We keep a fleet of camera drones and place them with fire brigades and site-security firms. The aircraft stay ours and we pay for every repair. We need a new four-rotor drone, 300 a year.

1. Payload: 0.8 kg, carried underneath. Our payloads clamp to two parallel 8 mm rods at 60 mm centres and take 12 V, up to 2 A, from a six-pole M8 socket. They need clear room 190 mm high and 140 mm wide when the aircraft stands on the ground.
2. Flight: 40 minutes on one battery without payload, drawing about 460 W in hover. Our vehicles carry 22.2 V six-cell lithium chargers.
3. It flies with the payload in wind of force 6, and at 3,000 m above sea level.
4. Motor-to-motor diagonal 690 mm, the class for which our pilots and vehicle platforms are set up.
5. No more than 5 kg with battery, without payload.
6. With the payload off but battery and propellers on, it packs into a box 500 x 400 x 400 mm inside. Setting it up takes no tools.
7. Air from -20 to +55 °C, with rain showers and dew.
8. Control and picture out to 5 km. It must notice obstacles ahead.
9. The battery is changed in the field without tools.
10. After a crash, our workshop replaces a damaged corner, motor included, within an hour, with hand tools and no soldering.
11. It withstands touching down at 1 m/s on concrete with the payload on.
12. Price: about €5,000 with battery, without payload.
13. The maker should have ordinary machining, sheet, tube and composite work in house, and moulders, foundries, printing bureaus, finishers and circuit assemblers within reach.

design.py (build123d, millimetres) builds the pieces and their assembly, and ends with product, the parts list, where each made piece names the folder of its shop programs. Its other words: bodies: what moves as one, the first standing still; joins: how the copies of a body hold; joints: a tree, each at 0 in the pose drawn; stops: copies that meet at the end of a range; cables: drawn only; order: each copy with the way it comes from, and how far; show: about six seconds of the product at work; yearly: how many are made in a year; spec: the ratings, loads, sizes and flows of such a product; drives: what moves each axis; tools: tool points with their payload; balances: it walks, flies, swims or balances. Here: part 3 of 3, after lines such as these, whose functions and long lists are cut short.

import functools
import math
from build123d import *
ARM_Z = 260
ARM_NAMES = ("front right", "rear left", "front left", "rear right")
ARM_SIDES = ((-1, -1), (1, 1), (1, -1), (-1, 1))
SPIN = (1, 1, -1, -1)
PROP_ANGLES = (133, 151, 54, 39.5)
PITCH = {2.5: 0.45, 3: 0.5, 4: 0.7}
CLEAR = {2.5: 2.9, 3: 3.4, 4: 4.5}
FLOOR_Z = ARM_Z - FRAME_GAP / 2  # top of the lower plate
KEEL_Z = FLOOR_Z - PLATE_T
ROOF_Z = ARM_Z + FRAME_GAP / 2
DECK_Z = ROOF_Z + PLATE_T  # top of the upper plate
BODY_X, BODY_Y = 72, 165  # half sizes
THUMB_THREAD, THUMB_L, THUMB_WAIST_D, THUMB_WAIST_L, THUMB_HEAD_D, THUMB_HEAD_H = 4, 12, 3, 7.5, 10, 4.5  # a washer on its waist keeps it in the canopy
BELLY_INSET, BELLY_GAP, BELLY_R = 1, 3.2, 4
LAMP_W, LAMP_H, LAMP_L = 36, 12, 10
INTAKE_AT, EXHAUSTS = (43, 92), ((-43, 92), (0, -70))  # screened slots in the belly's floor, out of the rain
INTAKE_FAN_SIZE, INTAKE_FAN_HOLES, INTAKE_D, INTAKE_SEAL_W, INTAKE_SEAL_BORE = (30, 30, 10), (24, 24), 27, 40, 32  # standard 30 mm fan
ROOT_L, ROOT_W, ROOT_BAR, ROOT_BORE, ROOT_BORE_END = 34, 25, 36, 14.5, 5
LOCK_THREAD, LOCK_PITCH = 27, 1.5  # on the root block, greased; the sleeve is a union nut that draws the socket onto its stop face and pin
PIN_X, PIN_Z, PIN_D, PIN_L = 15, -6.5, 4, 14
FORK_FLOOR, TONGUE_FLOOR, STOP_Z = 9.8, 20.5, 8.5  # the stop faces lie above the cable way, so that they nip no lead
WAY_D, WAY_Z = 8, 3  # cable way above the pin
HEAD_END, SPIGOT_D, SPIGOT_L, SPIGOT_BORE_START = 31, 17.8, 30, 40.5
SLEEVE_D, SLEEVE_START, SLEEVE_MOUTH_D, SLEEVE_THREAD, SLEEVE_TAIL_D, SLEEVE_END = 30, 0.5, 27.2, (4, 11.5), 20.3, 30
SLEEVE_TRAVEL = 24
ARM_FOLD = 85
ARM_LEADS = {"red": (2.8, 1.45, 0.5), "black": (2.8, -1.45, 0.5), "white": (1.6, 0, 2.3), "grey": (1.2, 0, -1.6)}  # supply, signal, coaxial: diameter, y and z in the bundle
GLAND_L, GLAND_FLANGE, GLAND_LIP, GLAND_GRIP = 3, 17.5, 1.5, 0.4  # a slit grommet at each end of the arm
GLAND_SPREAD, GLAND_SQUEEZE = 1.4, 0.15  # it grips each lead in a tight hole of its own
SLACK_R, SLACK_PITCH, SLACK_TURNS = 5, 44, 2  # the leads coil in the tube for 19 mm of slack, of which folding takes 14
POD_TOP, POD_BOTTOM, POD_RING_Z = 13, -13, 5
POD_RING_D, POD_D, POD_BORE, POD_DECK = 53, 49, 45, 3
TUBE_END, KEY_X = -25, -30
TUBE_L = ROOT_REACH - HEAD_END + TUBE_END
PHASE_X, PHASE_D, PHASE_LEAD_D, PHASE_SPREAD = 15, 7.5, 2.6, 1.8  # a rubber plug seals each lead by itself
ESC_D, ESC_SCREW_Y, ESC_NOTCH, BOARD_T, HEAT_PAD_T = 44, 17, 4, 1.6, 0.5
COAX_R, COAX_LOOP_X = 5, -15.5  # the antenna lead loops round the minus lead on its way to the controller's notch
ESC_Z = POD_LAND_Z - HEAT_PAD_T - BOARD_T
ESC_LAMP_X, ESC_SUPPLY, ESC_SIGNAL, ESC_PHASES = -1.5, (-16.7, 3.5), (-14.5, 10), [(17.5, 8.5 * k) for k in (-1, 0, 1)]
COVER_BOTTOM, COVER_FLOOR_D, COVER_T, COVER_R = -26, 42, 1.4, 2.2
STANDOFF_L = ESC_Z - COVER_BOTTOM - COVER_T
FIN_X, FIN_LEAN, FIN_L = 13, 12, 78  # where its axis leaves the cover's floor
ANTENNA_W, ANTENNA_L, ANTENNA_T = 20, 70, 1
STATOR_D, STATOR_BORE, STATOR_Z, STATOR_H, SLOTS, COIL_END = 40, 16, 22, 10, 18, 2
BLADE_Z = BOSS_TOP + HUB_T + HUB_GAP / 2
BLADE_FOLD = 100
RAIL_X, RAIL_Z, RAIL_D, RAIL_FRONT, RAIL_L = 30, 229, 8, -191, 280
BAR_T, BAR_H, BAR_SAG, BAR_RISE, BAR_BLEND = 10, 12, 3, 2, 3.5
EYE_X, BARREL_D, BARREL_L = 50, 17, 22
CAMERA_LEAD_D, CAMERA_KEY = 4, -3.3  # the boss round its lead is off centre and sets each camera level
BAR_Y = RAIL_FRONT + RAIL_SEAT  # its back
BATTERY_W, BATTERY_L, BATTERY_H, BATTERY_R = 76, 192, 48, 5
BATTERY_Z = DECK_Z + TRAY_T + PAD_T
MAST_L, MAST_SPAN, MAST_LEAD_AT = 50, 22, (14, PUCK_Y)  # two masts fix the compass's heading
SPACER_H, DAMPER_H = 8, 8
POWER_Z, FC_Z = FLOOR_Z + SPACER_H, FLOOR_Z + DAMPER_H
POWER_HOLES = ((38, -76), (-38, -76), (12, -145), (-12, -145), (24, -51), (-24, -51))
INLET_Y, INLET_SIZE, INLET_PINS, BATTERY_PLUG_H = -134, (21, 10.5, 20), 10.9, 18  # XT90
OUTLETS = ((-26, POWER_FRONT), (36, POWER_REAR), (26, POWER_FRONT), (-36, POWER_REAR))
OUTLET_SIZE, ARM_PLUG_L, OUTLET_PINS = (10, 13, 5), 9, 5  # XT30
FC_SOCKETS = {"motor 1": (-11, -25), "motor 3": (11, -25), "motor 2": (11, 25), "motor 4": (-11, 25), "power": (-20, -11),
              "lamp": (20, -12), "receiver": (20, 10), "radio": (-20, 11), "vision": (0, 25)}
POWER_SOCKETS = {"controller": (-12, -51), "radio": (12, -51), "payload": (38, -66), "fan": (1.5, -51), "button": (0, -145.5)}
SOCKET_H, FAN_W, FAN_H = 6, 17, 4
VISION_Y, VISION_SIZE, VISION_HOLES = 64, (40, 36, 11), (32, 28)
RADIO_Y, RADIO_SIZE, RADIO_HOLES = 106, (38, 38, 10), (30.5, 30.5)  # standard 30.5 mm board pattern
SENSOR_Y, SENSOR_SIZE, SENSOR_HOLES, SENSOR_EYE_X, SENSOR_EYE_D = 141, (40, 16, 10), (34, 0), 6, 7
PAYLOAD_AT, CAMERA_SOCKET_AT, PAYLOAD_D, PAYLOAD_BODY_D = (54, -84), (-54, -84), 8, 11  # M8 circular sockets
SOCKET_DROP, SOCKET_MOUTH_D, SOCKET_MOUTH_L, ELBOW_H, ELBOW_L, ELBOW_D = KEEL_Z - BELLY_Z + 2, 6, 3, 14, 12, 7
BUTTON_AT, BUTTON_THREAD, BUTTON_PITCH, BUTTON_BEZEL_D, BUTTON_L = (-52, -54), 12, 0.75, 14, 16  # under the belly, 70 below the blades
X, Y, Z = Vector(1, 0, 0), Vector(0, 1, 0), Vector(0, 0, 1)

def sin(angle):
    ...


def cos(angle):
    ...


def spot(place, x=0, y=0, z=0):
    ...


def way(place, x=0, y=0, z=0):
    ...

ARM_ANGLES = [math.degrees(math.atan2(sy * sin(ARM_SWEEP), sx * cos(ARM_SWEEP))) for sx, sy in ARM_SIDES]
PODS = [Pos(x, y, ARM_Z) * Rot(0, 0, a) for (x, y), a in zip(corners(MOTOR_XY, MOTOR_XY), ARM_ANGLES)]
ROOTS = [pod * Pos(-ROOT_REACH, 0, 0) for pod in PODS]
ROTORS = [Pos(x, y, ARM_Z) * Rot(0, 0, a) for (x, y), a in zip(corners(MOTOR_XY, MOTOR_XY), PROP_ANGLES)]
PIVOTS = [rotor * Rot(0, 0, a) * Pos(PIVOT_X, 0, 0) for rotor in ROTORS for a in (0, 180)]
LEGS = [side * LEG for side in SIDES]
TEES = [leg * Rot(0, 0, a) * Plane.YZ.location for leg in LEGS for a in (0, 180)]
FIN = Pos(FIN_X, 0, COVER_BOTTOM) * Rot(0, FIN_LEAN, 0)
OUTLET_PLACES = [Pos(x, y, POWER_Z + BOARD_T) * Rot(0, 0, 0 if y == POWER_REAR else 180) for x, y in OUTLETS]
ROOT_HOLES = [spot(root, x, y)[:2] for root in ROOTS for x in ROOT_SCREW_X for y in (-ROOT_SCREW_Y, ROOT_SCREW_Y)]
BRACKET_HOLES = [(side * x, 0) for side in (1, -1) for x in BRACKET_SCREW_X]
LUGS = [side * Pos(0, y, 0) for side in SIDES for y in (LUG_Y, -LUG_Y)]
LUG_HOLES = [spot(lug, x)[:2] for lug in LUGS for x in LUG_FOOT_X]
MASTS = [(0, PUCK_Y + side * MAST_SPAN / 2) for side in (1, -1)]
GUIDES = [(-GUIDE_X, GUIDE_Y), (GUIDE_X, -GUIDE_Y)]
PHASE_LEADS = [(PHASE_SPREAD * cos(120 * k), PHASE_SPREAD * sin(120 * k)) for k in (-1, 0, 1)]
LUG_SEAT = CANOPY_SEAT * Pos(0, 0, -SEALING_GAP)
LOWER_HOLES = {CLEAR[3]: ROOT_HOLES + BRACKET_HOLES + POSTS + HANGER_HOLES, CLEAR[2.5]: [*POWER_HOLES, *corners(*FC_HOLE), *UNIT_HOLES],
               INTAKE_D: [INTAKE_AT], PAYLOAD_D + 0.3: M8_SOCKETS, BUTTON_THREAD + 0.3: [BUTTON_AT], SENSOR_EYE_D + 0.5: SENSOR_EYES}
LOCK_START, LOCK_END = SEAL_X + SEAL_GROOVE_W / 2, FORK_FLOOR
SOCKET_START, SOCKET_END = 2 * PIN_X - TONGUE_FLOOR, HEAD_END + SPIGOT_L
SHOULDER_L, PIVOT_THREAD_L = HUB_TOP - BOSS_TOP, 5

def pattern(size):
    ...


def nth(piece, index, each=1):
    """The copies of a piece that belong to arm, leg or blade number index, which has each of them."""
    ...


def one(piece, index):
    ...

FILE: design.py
def made(folder, material, finish, **more):
    return {"folder": folder, "material": material, "finish": finish, **more}


def bought(name, finish, grams=None, **more):
    return {"bought": name, "finish": finish, **({"grams": grams} if grams else {}), **more}


def stainless(standard, finish="blackened steel", locked=True):
    return bought(f"{standard} stainless" + " with locking patch" * locked, finish, material="stainless steel 304")


def thread(male, size, start, end, pitch=None):
    return {"male": male, "d": size, "pitch": pitch or PITCH[size], "from": list(start), "to": list(end)}


def tapped_underside(holes):
    return [thread(False, 2.5, (x, y, 0), (x, y, 5)) for x, y in pattern(holes)]


def put(copies, source=Z, travel=30, **more):
    return {"put": [copies] if isinstance(copies, str) else list(copies), "from": list(source), "travel": travel, **more}


def blade(index):
    return one("Blade CCW", index) if index < 4 else one("Blade CW", index - 4)


BLADE_NYLON = "PA6-GF30"
AL, AL_STRONG = "aluminium 6061-T6", "aluminium 7075-T6"
AIRFRAME = AL_STRONG
ANODISED, BLACK, DARK_STEEL = "black anodised", "#242424 plastic", "blackened steel"
ARMS, DOWN = range(4), -Z

PIECES = {
    "Canopy": made("canopy", "ASA", "white plastic"),
    "Canopy gasket": made("canopy_gasket", "foam", "black foam"),
    "Canopy lug": made("canopy_lug", AL_STRONG, "aluminium"),
    "Canopy guide": made("canopy_guide", AL, "aluminium"),
    "Intake seal": made("intake_seal", "foam", "black foam"),
    "Hanger seal": made("hanger_seal", "foam", "black foam"),
    "Sensor seal": made("sensor_seal", "foam", "black foam"),
    "Belly cover": made("belly_cover", "ASA", BLACK),
    "Upper plate": made("upper_plate", AIRFRAME, ANODISED),
    "Lower plate": made("lower_plate", AIRFRAME, ANODISED),
    "Frame post": made("frame_post", AL, "aluminium"),
    "Receiver mast": made("receiver_mast", AL, "aluminium"),
    "Battery tray": made("battery_tray", "aluminium 5052-H32", "aluminium"),
    "Battery pad": made("battery_pad", "foam", "black foam"),
    "Root block": made("root_block", AL_STRONG, ANODISED, threads=[thread(True, LOCK_THREAD, (LOCK_END, 0, 0), (LOCK_START, 0, 0), LOCK_PITCH)]),
    "Tube socket": made("tube_socket", AL_STRONG, ANODISED),
    "Lock sleeve": made("lock_sleeve", AL, ANODISED, threads=[thread(False, LOCK_THREAD, (SLEEVE_THREAD[0], 0, 0), (SLEEVE_THREAD[1], 0, 0), LOCK_PITCH)]),
    "Arm tube": made("arm_tube", AIRFRAME, ANODISED),
    "Motor mount": made("motor_mount", AL, ANODISED),
    "Pod cover": made("pod_cover", "ASA", BLACK),
    "Lamp lens": made("lamp_lens", "acrylic", "clear"),
    "Motor base": made("motor_base", AL, ANODISED),
    "Motor bell": made("motor_bell", AL, ANODISED),
    "Motor shaft": made("motor_shaft", "stainless steel 303", "stainless steel"),
    "Hub plate": made("hub_plate", AL_STRONG, "aluminium"),
    "Hub spacer": made("hub_spacer", AL_STRONG, "aluminium"),
    "Blade CCW": made("blade_ccw", BLADE_NYLON, "#34342f plastic"),
    "Blade CW": made("blade_cw", BLADE_NYLON, "#34342f plastic"),
    "Leg bracket": made("leg_bracket", AL, ANODISED),
    "Strut": made("strut", AIRFRAME, ANODISED),
    "Skid": made("skid", AIRFRAME, ANODISED),
    "Tee half": made("tee_half", "PA6-GF30", BLACK),
    "Skid cap": made("skid_cap", "rubber EPDM", "black rubber"),
    "Payload rail": made("payload_rail", AIRFRAME, ANODISED),
    "Rail hanger": made("rail_hanger", AL, ANODISED),
    "Vision bar": made("vision_bar", AL, ANODISED),
    "Power board": made("power_board", "FR4", "green"),
    "Flight controller": made("flight_controller", "FR4", "green"),
    "Speed controller": made("speed_controller", "FR4", "green"),
    "Antenna": made("antenna", "FR4", "green"),
    "Stator": bought("frameless brushless outrunner motor 4010, 18 slots 24 poles, 380 rpm/V, 22.2 V 500 W, sensorless", "copper", 72),
    "Magnet ring": bought("frameless brushless outrunner motor 4010, 18 slots 24 poles, 380 rpm/V, 22.2 V 500 W, sensorless", DARK_STEEL, 32),
    "Bearing outer ring": {"bought": "BEARING 695"},  # stainless, shielded, C3 clearance
    "Bearing inner ring": {"bought": "BEARING 695"},
    "Shim": bought("shim ring 5 x 7 x 0.3", "stainless steel", material="stainless steel 304"),
    "Shaft clip": bought("DIN6799 3.2", "stainless steel", material="stainless steel 304"),
    "Wave washer": bought("bearing preload wave washer 5.1 x 6.7, four turns of 0.2 strip crest to crest, 1.8 high when free, 10 N at 1.3", "stainless steel", 0.09, material="stainless spring steel 301", flexible=True),
    "Hinge pin": bought("ISO2338 4x14", "stainless steel"),
    "Tube pin": bought("ISO2338 3x6", "stainless steel"),
    "Strut pin": bought("ISO2338 3x20", "stainless steel"),
    "Hinge bush": bought("metal-backed PTFE hinge bush 4 x 5.5 x 4, sized by its pin to 0.4 N m, 250 MPa static", "grey", 0.3),
    "Root liner": bought("flanged nylon cable liner 6.8 x 8 x 4.8", BLACK, material="PA6"),
    "Socket liner": bought("flanged nylon cable liner 6.8 x 8 x 20", BLACK, material="PA6"),
    "Sleeve seal": {"bought": "ORING 24x1.5"},
    "Blade washer": {"bought": "NYLON M4"},
    "Pivot shim": bought("shim ring 4 x 8 x 0.5", "stainless steel", material="stainless steel 304"),
    "Pivot screw": bought("shoulder screw 4 x 10, M3 x 5", "stainless steel", material="stainless steel 304",
                          threads=[thread(True, 3, (0, 0, -SHOULDER_L), (0, 0, -SHOULDER_L - PIVOT_THREAD_L))]),
    "Canopy screw": bought("captive knurled thumb screw M4 x 12, stainless, white head 10 mm", "white paint", 2, material="stainless steel 304",  # its sealing washers lock it
                           threads=[thread(True, THUMB_THREAD, (0, 0, -THUMB_WAIST_L), (0, 0, -THUMB_L))]),
    "Sealing washer": bought("steel-backed sealing washer for M4, 3 mm lip, 8 x 1.2", "white rubber", material="silicone"),
    **{name: bought("ISO10511 M3", "stainless steel") for name in ("Pivot nut", "Tee nut")},
    **{name: stainless("ISO7380 M3x8") for name in ("Lower frame screw", "Upper frame screw", "Belly screw", "Deck screw", "Tray screw", "Hanger screw", "Motor screw", "Receiver screw")},
    **{name: stainless("ISO7380 M2.5x5") for name in ("Board screw", "Unit screw", "Cover screw")},
    "Hub screw": stainless("ISO7380 M3x16", "stainless steel"),
    "Clamp screw": stainless("ISO4762 M3x10"),
    "Tee screw": stainless("ISO4762 M3x12", locked=False),
    "Key screw": stainless("ISO4026 M3x4"),
    "Socket nut": {"bought": "ISO4035 M8x1"},
    "Standoff": bought("hexagon standoff M2.5 x 15, male-female", "aluminium", material=AL,
                       threads=[thread(False, 2.5, (0, 0, 0), (0, 0, 6)), thread(True, 2.5, (0, 0, STANDOFF_L), (0, 0, STANDOFF_L + 6))]),
    "Board spacer": bought("hexagon spacer M2.5 x 8, tapped through", "aluminium", material=AL, threads=[thread(False, 2.5, (0, 0, 0), (0, 0, SPACER_H))]),
    "Damper": bought("silicone vibration mount 7 x 8, M2.5 both ends", "blue rubber", 0.8, threads=[thread(False, 2.5, (0, 0, 0), (0, 0, DAMPER_H))]),
    "Thermal pad": bought("die-cut thermal pad 0.5 mm, 3 W/mK", "grey rubber", material="silicone"),
    "Rail grommet": bought("damping grommet for 8 mm tube, 12 mm hole", "black rubber", material="silicone"),
    "Harness grommet": bought("slit four-hole strain relief grommet for leads of 2.8, 2.8, 1.6 and 1.2 mm, 14.5 mm hole", "black rubber", material="silicone"),
    "Lead bush": bought("three-wire sealing plug for 2.6 mm leads, 7.5 x 8, IP67", "black rubber", material="silicone"),
    "Plate grommet": bought("cable grommet 5 x 8, for 1.5 mm sheet", "black rubber", material="rubber EPDM"),
    "Rim seal": bought("sponge edge seal for 1.6 mm sheet, 2 mm high, cut to length", "black foam", material="foam"),
    "Socket seal": bought("self-adhesive foam washer 11 x 20 x 4.5", "black foam", material="foam"),
    "Button seal": bought("self-adhesive foam washer 14 x 23 x 4.5", "black foam", material="foam"),
    "Stop pad": bought("self-adhesive foam tape 7 x 3, cut to length", "black foam", material="foam"),
    "Rail collar": bought("clamp collar 8 x 18 x 9, with its M3 screw", ANODISED, material=AL),
    "Vent screen": bought("self-adhesive water-repellent filter mesh 30 x 30", "black fabric", 0.2),
    "Intake fan": bought("fan 30 x 30 x 10, IP55, 12 V 0.8 W, 2 l/s, with M2.5 inserts", BLACK, 8, threads=tapped_underside(INTAKE_FAN_HOLES)),
    "Power button": bought("latching push button switch 12 mm, IP67, 36 V 1 A", "stainless steel", 7, threads=[thread(True, BUTTON_THREAD, (0, 0, 0), (0, 0, 10), BUTTON_PITCH)]),
    "Button nut": bought("panel nut M12 x 0.75", "stainless steel", material="stainless steel 304", threads=[thread(False, BUTTON_THREAD, (0, 0, 0), (0, 0, 3), BUTTON_PITCH)]),
    "Battery": bought("lithium polymer battery 6S 22.2 V 16 Ah, semi-solid high-energy cells, 192 x 76 x 48, 100 A peak, with fuse, protection board and thermistor", "#27364f plastic", 1600),
    "Battery strap": bought("hook-and-loop strap 20 x 300", "black fabric", 6, material="fabric", flexible=True),
    "Battery socket": bought("XT90 anti-spark connector 90 A, board half", "yellow plastic", 7),
    "Battery plug": bought("XT90 anti-spark connector 90 A, cable half", "yellow plastic", 8),
    "Arm socket": bought("XT30PW connector 30 A, board half", "yellow plastic", 1.5),
    "Arm plug": bought("XT30U connector 30 A, cable half", "yellow plastic", 1.2),
    "Fuse holder": bought("board-mounted holder for a mini blade fuse, 30 A", BLACK, 1.5),
    "Arm fuse": bought("mini blade fuse 30 A, 32 V", "#2f8f4e plastic", 0.8),
    "Payload socket": bought("M8 panel socket, 6 poles, IP67, 12 V 2 A", "nickel", 6, threads=[thread(True, PAYLOAD_D, (0, 0, 0), (0, 0, 8), 1)]),
    "Camera socket": bought("M8 panel socket, 8 poles, IP67", "nickel", 6, threads=[thread(True, PAYLOAD_D, (0, 0, 0), (0, 0, 8), 1)]),
    "Camera plug": bought("M8 angled snap-in plug, 8 poles, IP67", BLACK, 5),
    "Satellite receiver": bought("GNSS receiver with compass, two M3 fixing holes, 5 V 0.5 W", "grey plastic", 24),
    "Radio": bought("2.4 GHz video and command radio module, fan-cooled, four antenna ports, wide input to 36 V, 22.2 V 6 W", "aluminium", 40, threads=tapped_underside(RADIO_HOLES)),
    "Vision computer": bought("stereo vision processor module, fan-cooled, 5 V 3 W", "aluminium", 35, threads=tapped_underside(VISION_HOLES)),
    "Down sensor": bought("optical flow camera and range sensor module, 5 V 0.5 W", BLACK, 12, threads=tapped_underside(SENSOR_HOLES)),
    "Camera": bought("global shutter camera module 12 mm, 5 V 0.4 W", BLACK, 4),
    "Camera window": bought("coated glass window 13.6 x 1.2", "clear", material="glass"),
    "Status lamp": bought("RGB status lamp module with opal face, 5 V 0.5 W", "white plastic", 6),
}

UNLOCKED = 360 * SLEEVE_TRAVEL / LOCK_PITCH  # the sleeve leaves its thread after four turns and then slides back
ACROSS = [spin * ((arm - prop - 90) % 360 - 180) for spin, arm, prop in zip(SPIN, ARM_ANGLES, PROP_ANGLES)]  # the rotor's turn that lays its blades across the arm
BODIES, JOINS, JOINTS, STOPS, DRIVES, CABLES, ORDER = {"frame": ["Lower plate-1"]}, [], [], [], [], [], []

FLOOR_SEALS = [*nth("Hanger seal", 0, 4), *nth("Socket seal", 0, 2), "Sensor seal-1", "Button seal-1", "Intake seal-1"]
JOINS += [["Canopy gasket-1", "Upper plate-1", "glue"], ["Battery pad-1", "Battery tray-1", "glue"], ["Status lamp-1", "Upper plate-1", "glue"],
          *[[screen, "Belly cover-1", "glue"] for screen in nth("Vent screen", 0, 3)], ["Battery socket-1", "Power board-1", "solder"], ["Rim seal-1", "Belly cover-1", "glue"],
          *[[seal, "Lower plate-1", "glue"] for seal in FLOOR_SEALS],
          *[[pad, "Battery tray-1", "glue"] for pad in nth("Stop pad", 0, 4)]]
JOINS += [["Battery plug-1", "Battery socket-1", "press"], ["Camera plug-1", "Camera socket-1", "press"]]
for k in range(2):
    JOINS += [[one("Battery strap", k), "Battery-1", "tie"],
              [one("Payload rail", k), "Vision bar-1", "glue"], [one("Camera", k), "Vision bar-1", "glue"], [one("Camera window", k), "Vision bar-1", "glue"],
              [one("Strut", k), one("Leg bracket", k), "glue"], [one("Strut pin", k), one("Leg bracket", k), "press"],
              *[[cap, one("Skid", k), "press"] for cap in nth("Skid cap", k, 2)],
              *[[rubber, one("Payload rail", k), "press"] for rubber in nth("Rail grommet", k, 2)],
              *[[collar, one("Payload rail", k), "clamp"] for collar in nth("Rail collar", k, 2)]]

for i, name in enumerate(ARM_NAMES):
    arm, lock, rotor, pod, root = f"{name} arm", f"{name} sleeve", f"{name} rotor", PODS[i], ROOTS[i]
    BODIES[arm] = [copy for piece, each in (("Tube socket", 1), ("Hinge bush", 2), ("Socket liner", 1), ("Tube pin", 1), ("Arm tube", 1), ("Motor mount", 1), ("Clamp screw", 1), ("Key screw", 1), ("Thermal pad", 2),
                                            ("Speed controller", 1), ("Standoff", 2), ("Pod cover", 1), ("Cover screw", 2), ("Lamp lens", 1), ("Antenna", 1), ("Motor base", 1),
                                            ("Motor screw", 4), ("Lead bush", 1), ("Stator", 1), ("Bearing outer ring", 2)) for copy in nth(piece, i, each)]
    inner_gland, outer_gland = nth("Harness grommet", i, 2)
    BODIES[arm].append(outer_gland)
    JOINS += [[inner_gland, one("Root block", i), "press"], [outer_gland, one("Motor mount", i), "press"], [one("Lead bush", i), one("Motor mount", i), "press"]]
    BODIES[lock] = [one("Lock sleeve", i)]
    BODIES[rotor] = [copy for piece, each in (("Motor shaft", 1), ("Motor bell", 1), ("Magnet ring", 1), ("Bearing inner ring", 2), ("Wave washer", 1), ("Shim", 1), ("Shaft clip", 1), ("Hub plate", 2),
                                              ("Hub spacer", 1), ("Hub screw", 2), ("Blade washer", 4), ("Pivot shim", 2), ("Pivot screw", 2), ("Pivot nut", 2))
                     for copy in nth(piece, i, each)]
    JOINS += [[one(a, i), one(b, i), how] for a, b, how in (
        ("Hinge pin", "Root block", "press"), ("Arm tube", "Tube socket", "glue"), ("Arm tube", "Motor mount", "clamp"), ("Lamp lens", "Pod cover", "glue"), ("Antenna", "Pod cover", "glue"),
        ("Tube pin", "Tube socket", "press"), ("Root liner", "Root block", "press"), ("Socket liner", "Tube socket", "press"),
        ("Stator", "Motor base", "glue"), ("Magnet ring", "Motor bell", "glue"), ("Motor shaft", "Motor bell", "press"), ("Shaft clip", "Motor shaft", "snap"), ("Arm plug", "Arm socket", "press"))]
    JOINS += [[copy, one(seat, i), "press"] for piece, seat in (("Hinge bush", "Tube socket"), ("Bearing outer ring", "Motor base")) for copy in nth(piece, i, 2)]
    JOINS += [[one("Arm socket", i), "Power board-1", "solder"], [one("Fuse holder", i), "Power board-1", "solder"], [one("Arm fuse", i), one("Fuse holder", i), "press"]]
    JOINTS += [
        {"name": f"{name} fold", "type": "hinge", "on": "frame", "moves": arm, "at": spot(root, PIN_X, 0, PIN_Z), "axis": way(root, y=1), "range": [0, ARM_FOLD],
         "after": {f"{name} lock": UNLOCKED, rotor: ACROSS[i]}, "holds_by": [nth("Hinge bush", i, 2)[0], one("Hinge pin", i)]},
        {"name": f"{name} lock", "type": "screw", "on": arm, "moves": lock, "at": spot(root), "axis": way(root, 1), "pitch": LOCK_PITCH,
         "range": [0, UNLOCKED], "comes_out": True, "holds_by": [one("Sleeve seal", i), one("Lock sleeve", i)]},
        {"name": rotor, "type": "hinge", "on": arm, "moves": rotor, "at": spot(pod, z=STATOR_Z), "axis": Z * SPIN[i]}]
    STOPS += [{"joint": f"{name} fold", "at": at, "between": [one("Tube socket", i), one("Root block", i)]} for at in (0, ARM_FOLD)]
    # 0.025 N m per ampere: 0.3 N m at 12 A, 0.55 N m at 22 A. The propeller hovers at 3900 rpm on 0.23 N m, and gives 27 N at 6000 rpm
    DRIVES.append({"joint": rotor, "by": [one("Stator", i), one("Magnet ring", i)], "rated": 0.3, "peak": 0.55, "speed": 6000 * 6})
    for k in (2 * i, 2 * i + 1):
        leaf = f"{name} blade {k % 2 + 1}"
        BODIES[leaf] = [blade(k)]
        JOINTS.append({"name": leaf, "type": "hinge", "on": rotor, "moves": leaf, "at": spot(PIVOTS[k], z=BLADE_Z), "axis": Z, "range": [-BLADE_FOLD, BLADE_FOLD],
                       "holds_by": [nth("Blade washer", k, 2)[1], blade(k)]})
        STOPS += [{"joint": leaf, "at": at, "between": [blade(k), one("Hub spacer", i)]} for at in (-BLADE_FOLD, BLADE_FOLD)]

# Rails: 22.2 V from the battery through the anti-spark XT90 (10 AWG, 20 A in hover, 90 A peak) to the power board's solid-state main switch.
#   The power button under the belly works that switch and is the stop button: it cuts the drives and all else, so the canopy is handled with the aircraft dead.
#   Its contact closes for off, so that a broken lead cannot stop the motors in flight.
#   22.2 V: four XT30 outlets, each behind a plug-in 30 A fuse, 16 AWG, 22 A peak each, to the speed controllers; three 16 AWG phase leads from each to its stator.
#   22.2 V, 1 A fuse of its own: radio.
#   5 V, two converters of 2 A, joined by diodes: flight controller, and receiver and lamp through a resettable fuse each.
#     The vision computer (and through it the cameras and the down sensor) has its fuse on the first converter alone, ahead of the diode.
#   12 V, 3 A, fused: intake fan and payload socket. The socket's other four poles take the payload's video and commands to the radio.
# Each speed controller takes a signal lead from the flight controller and stops its motor when that signal ends; the hand controller has a stop command too.
# Its duty is capped so that the motor stays under 6000 rpm on a full battery. The motors have no brake or encoder.
# Each fin's antenna has a coaxial lead to the radio. An arm's leads are soldered in its pod and plug in at the body.
def at(point, heading, body="frame", place=Location()):
    return [body, spot(place, *point), way(place, *heading)]


def cable(d, colour, *stops):
    CABLES.append({"d": d, "finish": f"{colour} rubber", "through": list(stops)})


def arm_cable(i, colour, in_body, in_pod):
    """A lead from the body through the grommet of root block i, over the hinge pin, and in a loose coil along the tube to the grommet of the motor mount."""
    arm, lead, (d, y, z) = f"{ARM_NAMES[i]} arm", SLACK_PITCH / (2 * math.pi * SLACK_R), ARM_LEADS[colour]
    hole = (y * GLAND_SPREAD, z * GLAND_SPREAD)
    coil = [at((SOCKET_END + SLACK_PITCH * (a + 90) / 360, y + SLACK_R * cos(a), z + SLACK_R * sin(a)), (lead, -sin(a), cos(a)), arm, ROOTS[i]) for a in range(90, 360 * SLACK_TURNS + 1, 90)]
    cable(d, colour, *in_body, *[at((x, *hole), X, "frame", ROOTS[i]) for x in (-ROOT_L - GLAND_LIP, GLAND_L - ROOT_L)],
          *[at((x, y, z + WAY_Z), X, "frame", ROOTS[i]) for x in (ROOT_BORE_END, FORK_FLOOR)],
          *[at((x, y, z + WAY_Z), X, arm, ROOTS[i]) for x in (TONGUE_FLOOR, SPIGOT_BORE_START, SOCKET_END)], *coil,
          *[at((x, *hole), X, arm, PODS[i]) for x in (TUBE_END - GLAND_LIP, TUBE_END + GLAND_L)], *in_pod)


def hop(start, end, height, *between):
    """A lead that rises from one upright socket, runs level at height, and drops into another."""
    plan = [Vector(*p[:2]) for p in (start, *between, end)]
    first, last = (plan[1] - plan[0]).normalized(), (plan[-1] - plan[-2]).normalized()
    level = [(plan[0] + first * (height - start[2]), first), *[(b, c - a) for a, b, c in zip(plan, plan[1:], plan[2:])], (plan[-1] - last * (height - end[2]), last)]
    return [at(start, Z), *[at((p.X, p.Y, height), heading) for p, heading in level], at(end, DOWN)]


FC_TOP, POWER_TOP, ESC_TOP = FC_Z + BOARD_T + SOCKET_H, POWER_Z + BOARD_T + SOCKET_H, ESC_Z + BOARD_T
RADIO_TOP, VISION_TOP, LEAD_Z = FLOOR_Z + RADIO_SIZE[2], FLOOR_Z + VISION_SIZE[2], ROOF_Z - 6
for i, (sx, sy) in enumerate(ARM_SIDES):
    arm, pod, outlet_place = f"{ARM_NAMES[i]} arm", PODS[i], OUTLET_PLACES[i]
    for side, colour in ((1, "red"), (-1, "black")):
        lane = [at((sx * x + side * 1.6, y, ARM_Z + 2), Y) for x, y in ((OUTLETS[1][0], 45), (28, 102))] if sy > 0 else []
        arm_cable(i, colour, [at((side * OUTLET_PINS / 2, 5 + ARM_PLUG_L, OUTLET_SIZE[2] / 2), Y, place=outlet_place), *lane],
                  [at((ESC_SUPPLY[0], side * ESC_SUPPLY[1], ESC_TOP), DOWN, arm, pod)])
    x, y = FC_SOCKETS[f"motor {i + 1}"]
    arm_cable(i, "white", [at((x, y, FC_TOP), Z), at((x, y + sy * 6, LEAD_Z), Y * sy), at((sx * 18, sy * 92, LEAD_Z), Y * sy)], [at((*ESC_SIGNAL, ESC_TOP), DOWN, arm, pod)])
    port = (sx * 16, RADIO_Y + sy * 12, RADIO_TOP)
    lane = [at((sx * 23, port[1] - 7, LEAD_Z - 3), (sx, -1, 0)), at((sx * 33, 60, LEAD_Z), -Y), at((sx * 33, -45, LEAD_Z), -Y), at((sx * 24, -104, LEAD_Z - 1), -Y)] if sy < 0 else []
    loop = [at((COAX_LOOP_X + COAX_R * sin(a), COAX_R * (cos(a) - 1), -2.5 - a / 180), (cos(a), -sin(a), 0), arm, pod) for a in (0, 90, 180, 270)]
    arm_cable(i, "grey", [at(port, Z), *lane],
              [*loop, at((1 - ESC_D / 2, 0, ESC_Z + 0.5), DOWN, arm, pod), at((-14, 7, POD_BOTTOM - 6), (1, 0.4, 0), arm, pod), at((5, 7, POD_BOTTOM - 6), X, arm, pod),
               at((-1.2, 4, COVER_T - FIN_L + ANTENNA_L - 3), DOWN, arm, pod * FIN)])
    for (u, v), (x, y) in zip(PHASE_LEADS, ESC_PHASES):
        cable(PHASE_LEAD_D, "black", *[at((PHASE_X + u, v, z), DOWN, arm, pod) for z in (STATOR_Z - COIL_END, POD_TOP - POD_DECK - 1)], at((x, y, ESC_TOP), DOWN, arm, pod))
for side, colour in ((1, "red"), (-1, "black")):
    x = side * INLET_PINS / 2
    cable(5.5, colour, at((x, -BATTERY_L / 2, BATTERY_Z + 34), -Y), at((x, INLET_Y, POWER_Z + BOARD_T + INLET_SIZE[2] + BATTERY_PLUG_H), DOWN))
    under_rail = RAIL_Z - RAIL_D / 2 - 0.8
    along_bar = [at((x, BAR_Y + 1.5, under_rail), -X) for x in (RAIL_X, 8 - RAIL_X)] if side > 0 else []
    cable(1.4, "black", at((side * EYE_X, BAR_Y, RAIL_Z + BAR_RISE + CAMERA_KEY), Y), at((side * (EYE_X - 7), BAR_Y + 5, RAIL_Z - 3), (-side, 0, -0.4)), *along_bar,
          *[at((side * 0.75 - RAIL_X, y, under_rail), Y) for y in (BAR_Y + 16, BAR_Y + 42)],
          at((CAMERA_SOCKET_AT[0] + side * 0.75, CAMERA_SOCKET_AT[1] - ELBOW_L, KEEL_Z - SOCKET_DROP - ELBOW_H + ELBOW_D / 2 + 2), Y))
cable(2.4, "black", at((*CAMERA_SOCKET_AT, KEEL_Z + 8), Z), at((-46, -70, LEAD_Z + 1), (0.3, 1, 0)), *[at((-41, y, LEAD_Z + 1), Y) for y in (-35, 30)],
      at((-14, VISION_Y - 8, VISION_TOP), DOWN))
cable(1.8, "black", at((*POWER_SOCKETS["button"], POWER_TOP), Z), at((-14, INLET_Y - 6, LEAD_Z + 2), (-0.3, 1, 0)), at((-17, -112, LEAD_Z + 2), (-0.3, 1, 0)),
      at((BUTTON_AT[0] + 5, BUTTON_AT[1] - 9, LEAD_Z + 3), (-0.5, 1, 0)), at((*BUTTON_AT, KEEL_Z + BUTTON_L), DOWN))
for x, colour in ((0.6, "red"), (-0.6, "black")):
    cable(1.1, colour, *hop((POWER_SOCKETS["fan"][0] + x, POWER_SOCKETS["fan"][1], POWER_TOP), (INTAKE_AT[0] - 13.5 + x, INTAKE_AT[1] - 8, FLOOR_Z + INTAKE_FAN_SIZE[2]), LEAD_Z + 1, (8 + x, 10)))
cable(2.6, "black", *hop((*POWER_SOCKETS["controller"], POWER_TOP), (*FC_SOCKETS["power"], FC_TOP), LEAD_Z + 3))
cable(2, "red", *hop((*POWER_SOCKETS["radio"], POWER_TOP), (8, RADIO_Y - 14, RADIO_TOP), LEAD_Z + 3, (5, 0)))
cable(2.4, "black", *hop((*POWER_SOCKETS["payload"], POWER_TOP), (*PAYLOAD_AT, FLOOR_Z + 8), LEAD_Z + 1)[:2], at((*PAYLOAD_AT, POWER_TOP - 2), DOWN), at((*PAYLOAD_AT, FLOOR_Z + 8), DOWN))
cable(2.4, "blue", at((PAYLOAD_AT[0], PAYLOAD_AT[1] + 2.4, FLOOR_Z + 8), Z), at((48, -66, LEAD_Z + 1), (-0.4, 1, 0)), *[at((41, y, LEAD_Z + 1), Y) for y in (-35, 40)],
      at((22, RADIO_Y - 16, LEAD_Z + 1), (-0.5, 1, 0)), at((14, RADIO_Y - 2, RADIO_TOP), DOWN))
cable(2, "grey", *hop((*FC_SOCKETS["radio"], FC_TOP), (-8, RADIO_Y - 14, RADIO_TOP), LEAD_Z + 3))
for x, colour in ((-2, "red"), (0, "grey"), (2, "black")):
    cable(1.6, colour, *hop((x, FC_SOCKETS["vision"][1], FC_TOP), (x, VISION_Y - 12, VISION_TOP), LEAD_Z))
cable(2, "grey", *hop((0, SENSOR_Y, FLOOR_Z + SENSOR_SIZE[2]), (0, VISION_Y + 14, VISION_TOP), LEAD_Z - 3))
cable(2, "black", *hop((*FC_SOCKETS["receiver"], FC_TOP), (*MAST_LEAD_AT, LEAD_Z - 3), LEAD_Z + 2)[:2], at((MAST_LEAD_AT[0], MAST_LEAD_AT[1] - 8, LEAD_Z), Y),
      at((*MAST_LEAD_AT, DECK_Z), Z), at((*MAST_LEAD_AT, DECK_Z + MAST_L), Z))
cable(1.6, "grey", at((*FC_SOCKETS["lamp"], FC_TOP), Z), at((FC_SOCKETS["lamp"][0], FC_SOCKETS["lamp"][1] - 9, LEAD_Z + 3), -Y), at((14, INLET_Y + 12, LEAD_Z + 2), -Y),
      at((14, LAMP_L + BELLY_INSET - BODY_Y, LEAD_Z), -Y))

# ---------------------------------------------------------------- order of assembly
# Each arm is built and wired on the bench, from its root block to its pod. The bare ends of its leads are drawn in from the root block and soldered to
# the speed controller before the cover goes on, so that no plug passes the hinge. It is fitted, and changed, as one unit: eight screws and its plugs.
# Each slit grommet is laid round the leads and pressed home with them: the pod's before the pod goes on, the root block's after the slack is fed in.
for i, name in enumerate(ARM_NAMES):
    out, side = way(PODS[i], 1), way(PODS[i], y=1)
    bearings, glands = list(zip(nth("Bearing outer ring", i, 2), nth("Bearing inner ring", i, 2))), nth("Harness grommet", i, 2)
    ORDER += [
        {"group": f"{name} bell", "steps": [put(one("Motor bell", i)), put(one("Motor shaft", i), DOWN), put([one("Magnet ring", i), one("Wave washer", i)], DOWN)]},
        {"group": f"{name} motor", "steps": [
            put(one("Motor base", i)), put(bearings[0], DOWN), put(bearings[1]), put(one("Stator", i)), put(f"@{name} bell", travel=40),
            put(one("Shim", i), DOWN), put(one("Shaft clip", i), way(ROTORS[i], -1), 10)]},
        {"group": f"{name} cover", "steps": [put(one("Pod cover", i)), put(one("Lamp lens", i)), put(one("Antenna", i), way(PODS[i] * FIN, z=1), 100)]},
        {"group": f"{name} tube", "steps": [
            put(one("Tube socket", i)), put(nth("Hinge bush", i, 2)[0], side, 15), put(nth("Hinge bush", i, 2)[1], -Vector(side), 15), put(one("Socket liner", i), -Vector(out), 35),
            put(one("Arm tube", i), out, 40), put(one("Tube pin", i), DOWN, 10)]},
        {"group": f"{name} pod", "steps": [
            put(one("Motor mount", i)), put(f"@{name} motor"), put([*nth("Motor screw", i, 4), one("Lead bush", i)], DOWN, 40),
            put(glands[1], -Vector(out), 40), put(nth("Thermal pad", i, 2), DOWN)]},
        {"group": f"{name} arm", "steps": [
            put(one("Root block", i)), put(one("Root liner", i), out, 20), put(one("Sleeve seal", i), out, 25), put(f"@{name} tube", out), put(one("Hinge pin", i), side),
            put(one("Lock sleeve", i), out, TUBE_L + 35), put(f"@{name} pod", out, 40), put(one("Key screw", i), travel=8), put(one("Clamp screw", i), side),
            put(glands[0], -Vector(out), 8), put(one("Speed controller", i), DOWN), put(nth("Standoff", i, 2), DOWN), put(f"@{name} cover", DOWN), put(nth("Cover screw", i, 2), DOWN, 12)]}]
# The body's leads are laid and the arms' plugged in before the deck goes on.
ORDER += [
    put("Lower plate-1"),
    put(nth("Rail hanger", 0, 4), DOWN), put(nth("Hanger screw", 0, 8)),
    put(["Payload socket-1", "Camera socket-1", "Power button-1"], DOWN), put([*nth("Socket nut", 0, 2), "Button nut-1"]),
    put(nth("Board spacer", 0, len(POWER_HOLES)) + nth("Damper", 0, 4) + ["Vision computer-1", "Radio-1", "Down sensor-1", "Intake fan-1"]),
    put(nth("Unit screw", 0, len(LOWER_HOLES[CLEAR[2.5]])), DOWN),
    {"group": "power", "steps": [put("Power board-1"), put(["Battery socket-1", *nth("Arm socket", 0, 4)]),
                                 *[put(holder) for holder in nth("Fuse holder", 0, 4)], put(nth("Arm fuse", 0, 4))]},
    put("@power"), put("Flight controller-1"), put(nth("Board screw", 0, len(POWER_HOLES) + 4)),
    *[put(f"@{name} arm", way(PODS[i], 1), 45) for i, name in enumerate(ARM_NAMES)],
    put(nth("Leg bracket", 0, 2)), put(nth("Lower frame screw", 0, len(ROOT_HOLES + BRACKET_HOLES)), DOWN), put(FLOOR_SEALS, DOWN),
    *[put(one("Arm plug", i), way(OUTLET_PLACES[i], y=1), 8) for i in ARMS],
    {"group": "deck", "steps": [
        put("Upper plate-1"), put([*nth("Canopy lug", 0, 4), *nth("Receiver mast", 0, 2), *nth("Canopy guide", 0, 2), "Plate grommet-1"]),
        put(nth("Deck screw", 0, len(LUG_HOLES + MASTS + GUIDES)), DOWN), put("Satellite receiver-1"), put(nth("Receiver screw", 0, 2)),
        put("Battery tray-1"), put([*nth("Frame post", 0, 8), "Status lamp-1"], DOWN), put(nth("Tray screw", 0, 4)),
        put(nth("Upper frame screw", 0, 24)[20:]), put(["Battery pad-1", "Canopy gasket-1", *nth("Stop pad", 0, 4)])]},
    put("@deck", travel=60), put(nth("Upper frame screw", 0, 20)),
    {"group": "belly", "steps": [put("Belly cover-1"), put([*nth("Vent screen", 0, 3), "Rim seal-1"])]},
    put("@belly", DOWN, 70), put(nth("Belly screw", 0, 8), DOWN), put(nth("Rail grommet", 0, 4), -Y, 12),
    {"group": "rails", "steps": [put("Vision bar-1"), put(nth("Camera", 0, 2), -Y), put(nth("Camera window", 0, 2), -Y), put(nth("Payload rail", 0, 2), Y),
                                 put(nth("Rail collar", 0, 4)[::2], Y, RAIL_L)]},
    put("@rails", -Y, RAIL_L), put(nth("Rail collar", 0, 4)[1::2], Y), put("Camera plug-1", DOWN)]
for k, leg in enumerate(LEGS):
    halves, side = nth("Tee half", k, 2), way(TEES[2 * k], z=1)
    ORDER += [
        {"group": f"leg {k + 1}", "steps": [
            put(halves[1]), put(one("Skid", k), side), put(one("Strut", k), side), put(halves[0], side), put(nth("Tee screw", k, 2), side), put(nth("Tee nut", k, 2), -Vector(side)),
            *[put(cap, way(leg, y=end)) for cap, end in zip(nth("Skid cap", k, 2), (1, -1))]]},
        put(f"@leg {k + 1}", way(leg, z=-1), 45), put(one("Strut pin", k), way(leg, y=1))]
for i, name in enumerate(ARM_NAMES):
    ORDER += [
        {"group": f"{name} propeller", "steps": [
            put(nth("Hub plate", i, 2)[0]), put([one("Hub spacer", i), *nth("Blade washer", i, 4)[::2]]), put([blade(2 * i), blade(2 * i + 1)]), put(nth("Blade washer", i, 4)[1::2]),
            put(nth("Hub plate", i, 2)[1]), put(nth("Pivot shim", i, 2)), put(nth("Pivot screw", i, 2)), put(nth("Pivot nut", i, 2), DOWN)]},
        put(f"@{name} propeller"), put(nth("Hub screw", i, 2))]
# Each thumb screw is turned through its inner washer once, and stays in the canopy from then on.
LUG_AXES = [way(lug * LUG_SEAT, z=1) for lug in LUGS]
ORDER += [put("Battery-1", travel=70), put(nth("Battery strap", 0, 2), in_place="threaded"), put("Battery plug-1"),
          *[put(nth("Sealing washer", k, 2)[0], axis) for k, axis in enumerate(LUG_AXES)], put("Canopy-1", travel=90),
          *[put(copy, axis) for k, axis in enumerate(LUG_AXES) for copy in (nth("Sealing washer", k, 2)[1], one("Canopy screw", k))]]


def every(joint, value):
    return {f"{name} {joint}": value(i) if callable(value) else value for i, name in enumerate(ARM_NAMES)}


TURNS = 5 * 360
SHOW = [
    {"move": every("rotor", lambda i: TURNS + ACROSS[i]), "seconds": 2.5, "steady": True},
    {"move": {**every("blade 1", 85), **every("blade 2", -85), **every("lock", UNLOCKED)}, "seconds": 0.8},
    {"move": every("fold", ARM_FOLD), "seconds": 0.9},
    {"move": every("fold", 0), "seconds": 0.9},
    {"move": {**every("blade 1", 0), **every("blade 2", 0), **every("lock", 0)}, "seconds": 0.8},
    {"move": every("rotor", 2 * TURNS), "seconds": 1.5, "steady": True}]

product = {
    "name": "Industrial quadcopter drone, 690 mm diagonal",
    "yearly": 300,
    "pieces": PIECES,
    "bodies": BODIES,
    "joins": JOINS,
    "joints": JOINTS,
    "stops": STOPS,
    "drives": DRIVES,
    "tools": [{"on": "Payload rail-1", "at": [0, 0, RAIL_Z], "payload_kg": 0.8}],  # the payload hangs on both rails
    "balances": True,
    "cables": CABLES,
    "order": ORDER,
    "show": SHOW,
    "spec": {"grams": 4400, "volts": 22.2, "watts": 460, "run_hours": 0.67, "use": "outdoor", "celsius": [-20, 55], "rpm": 3900},
}
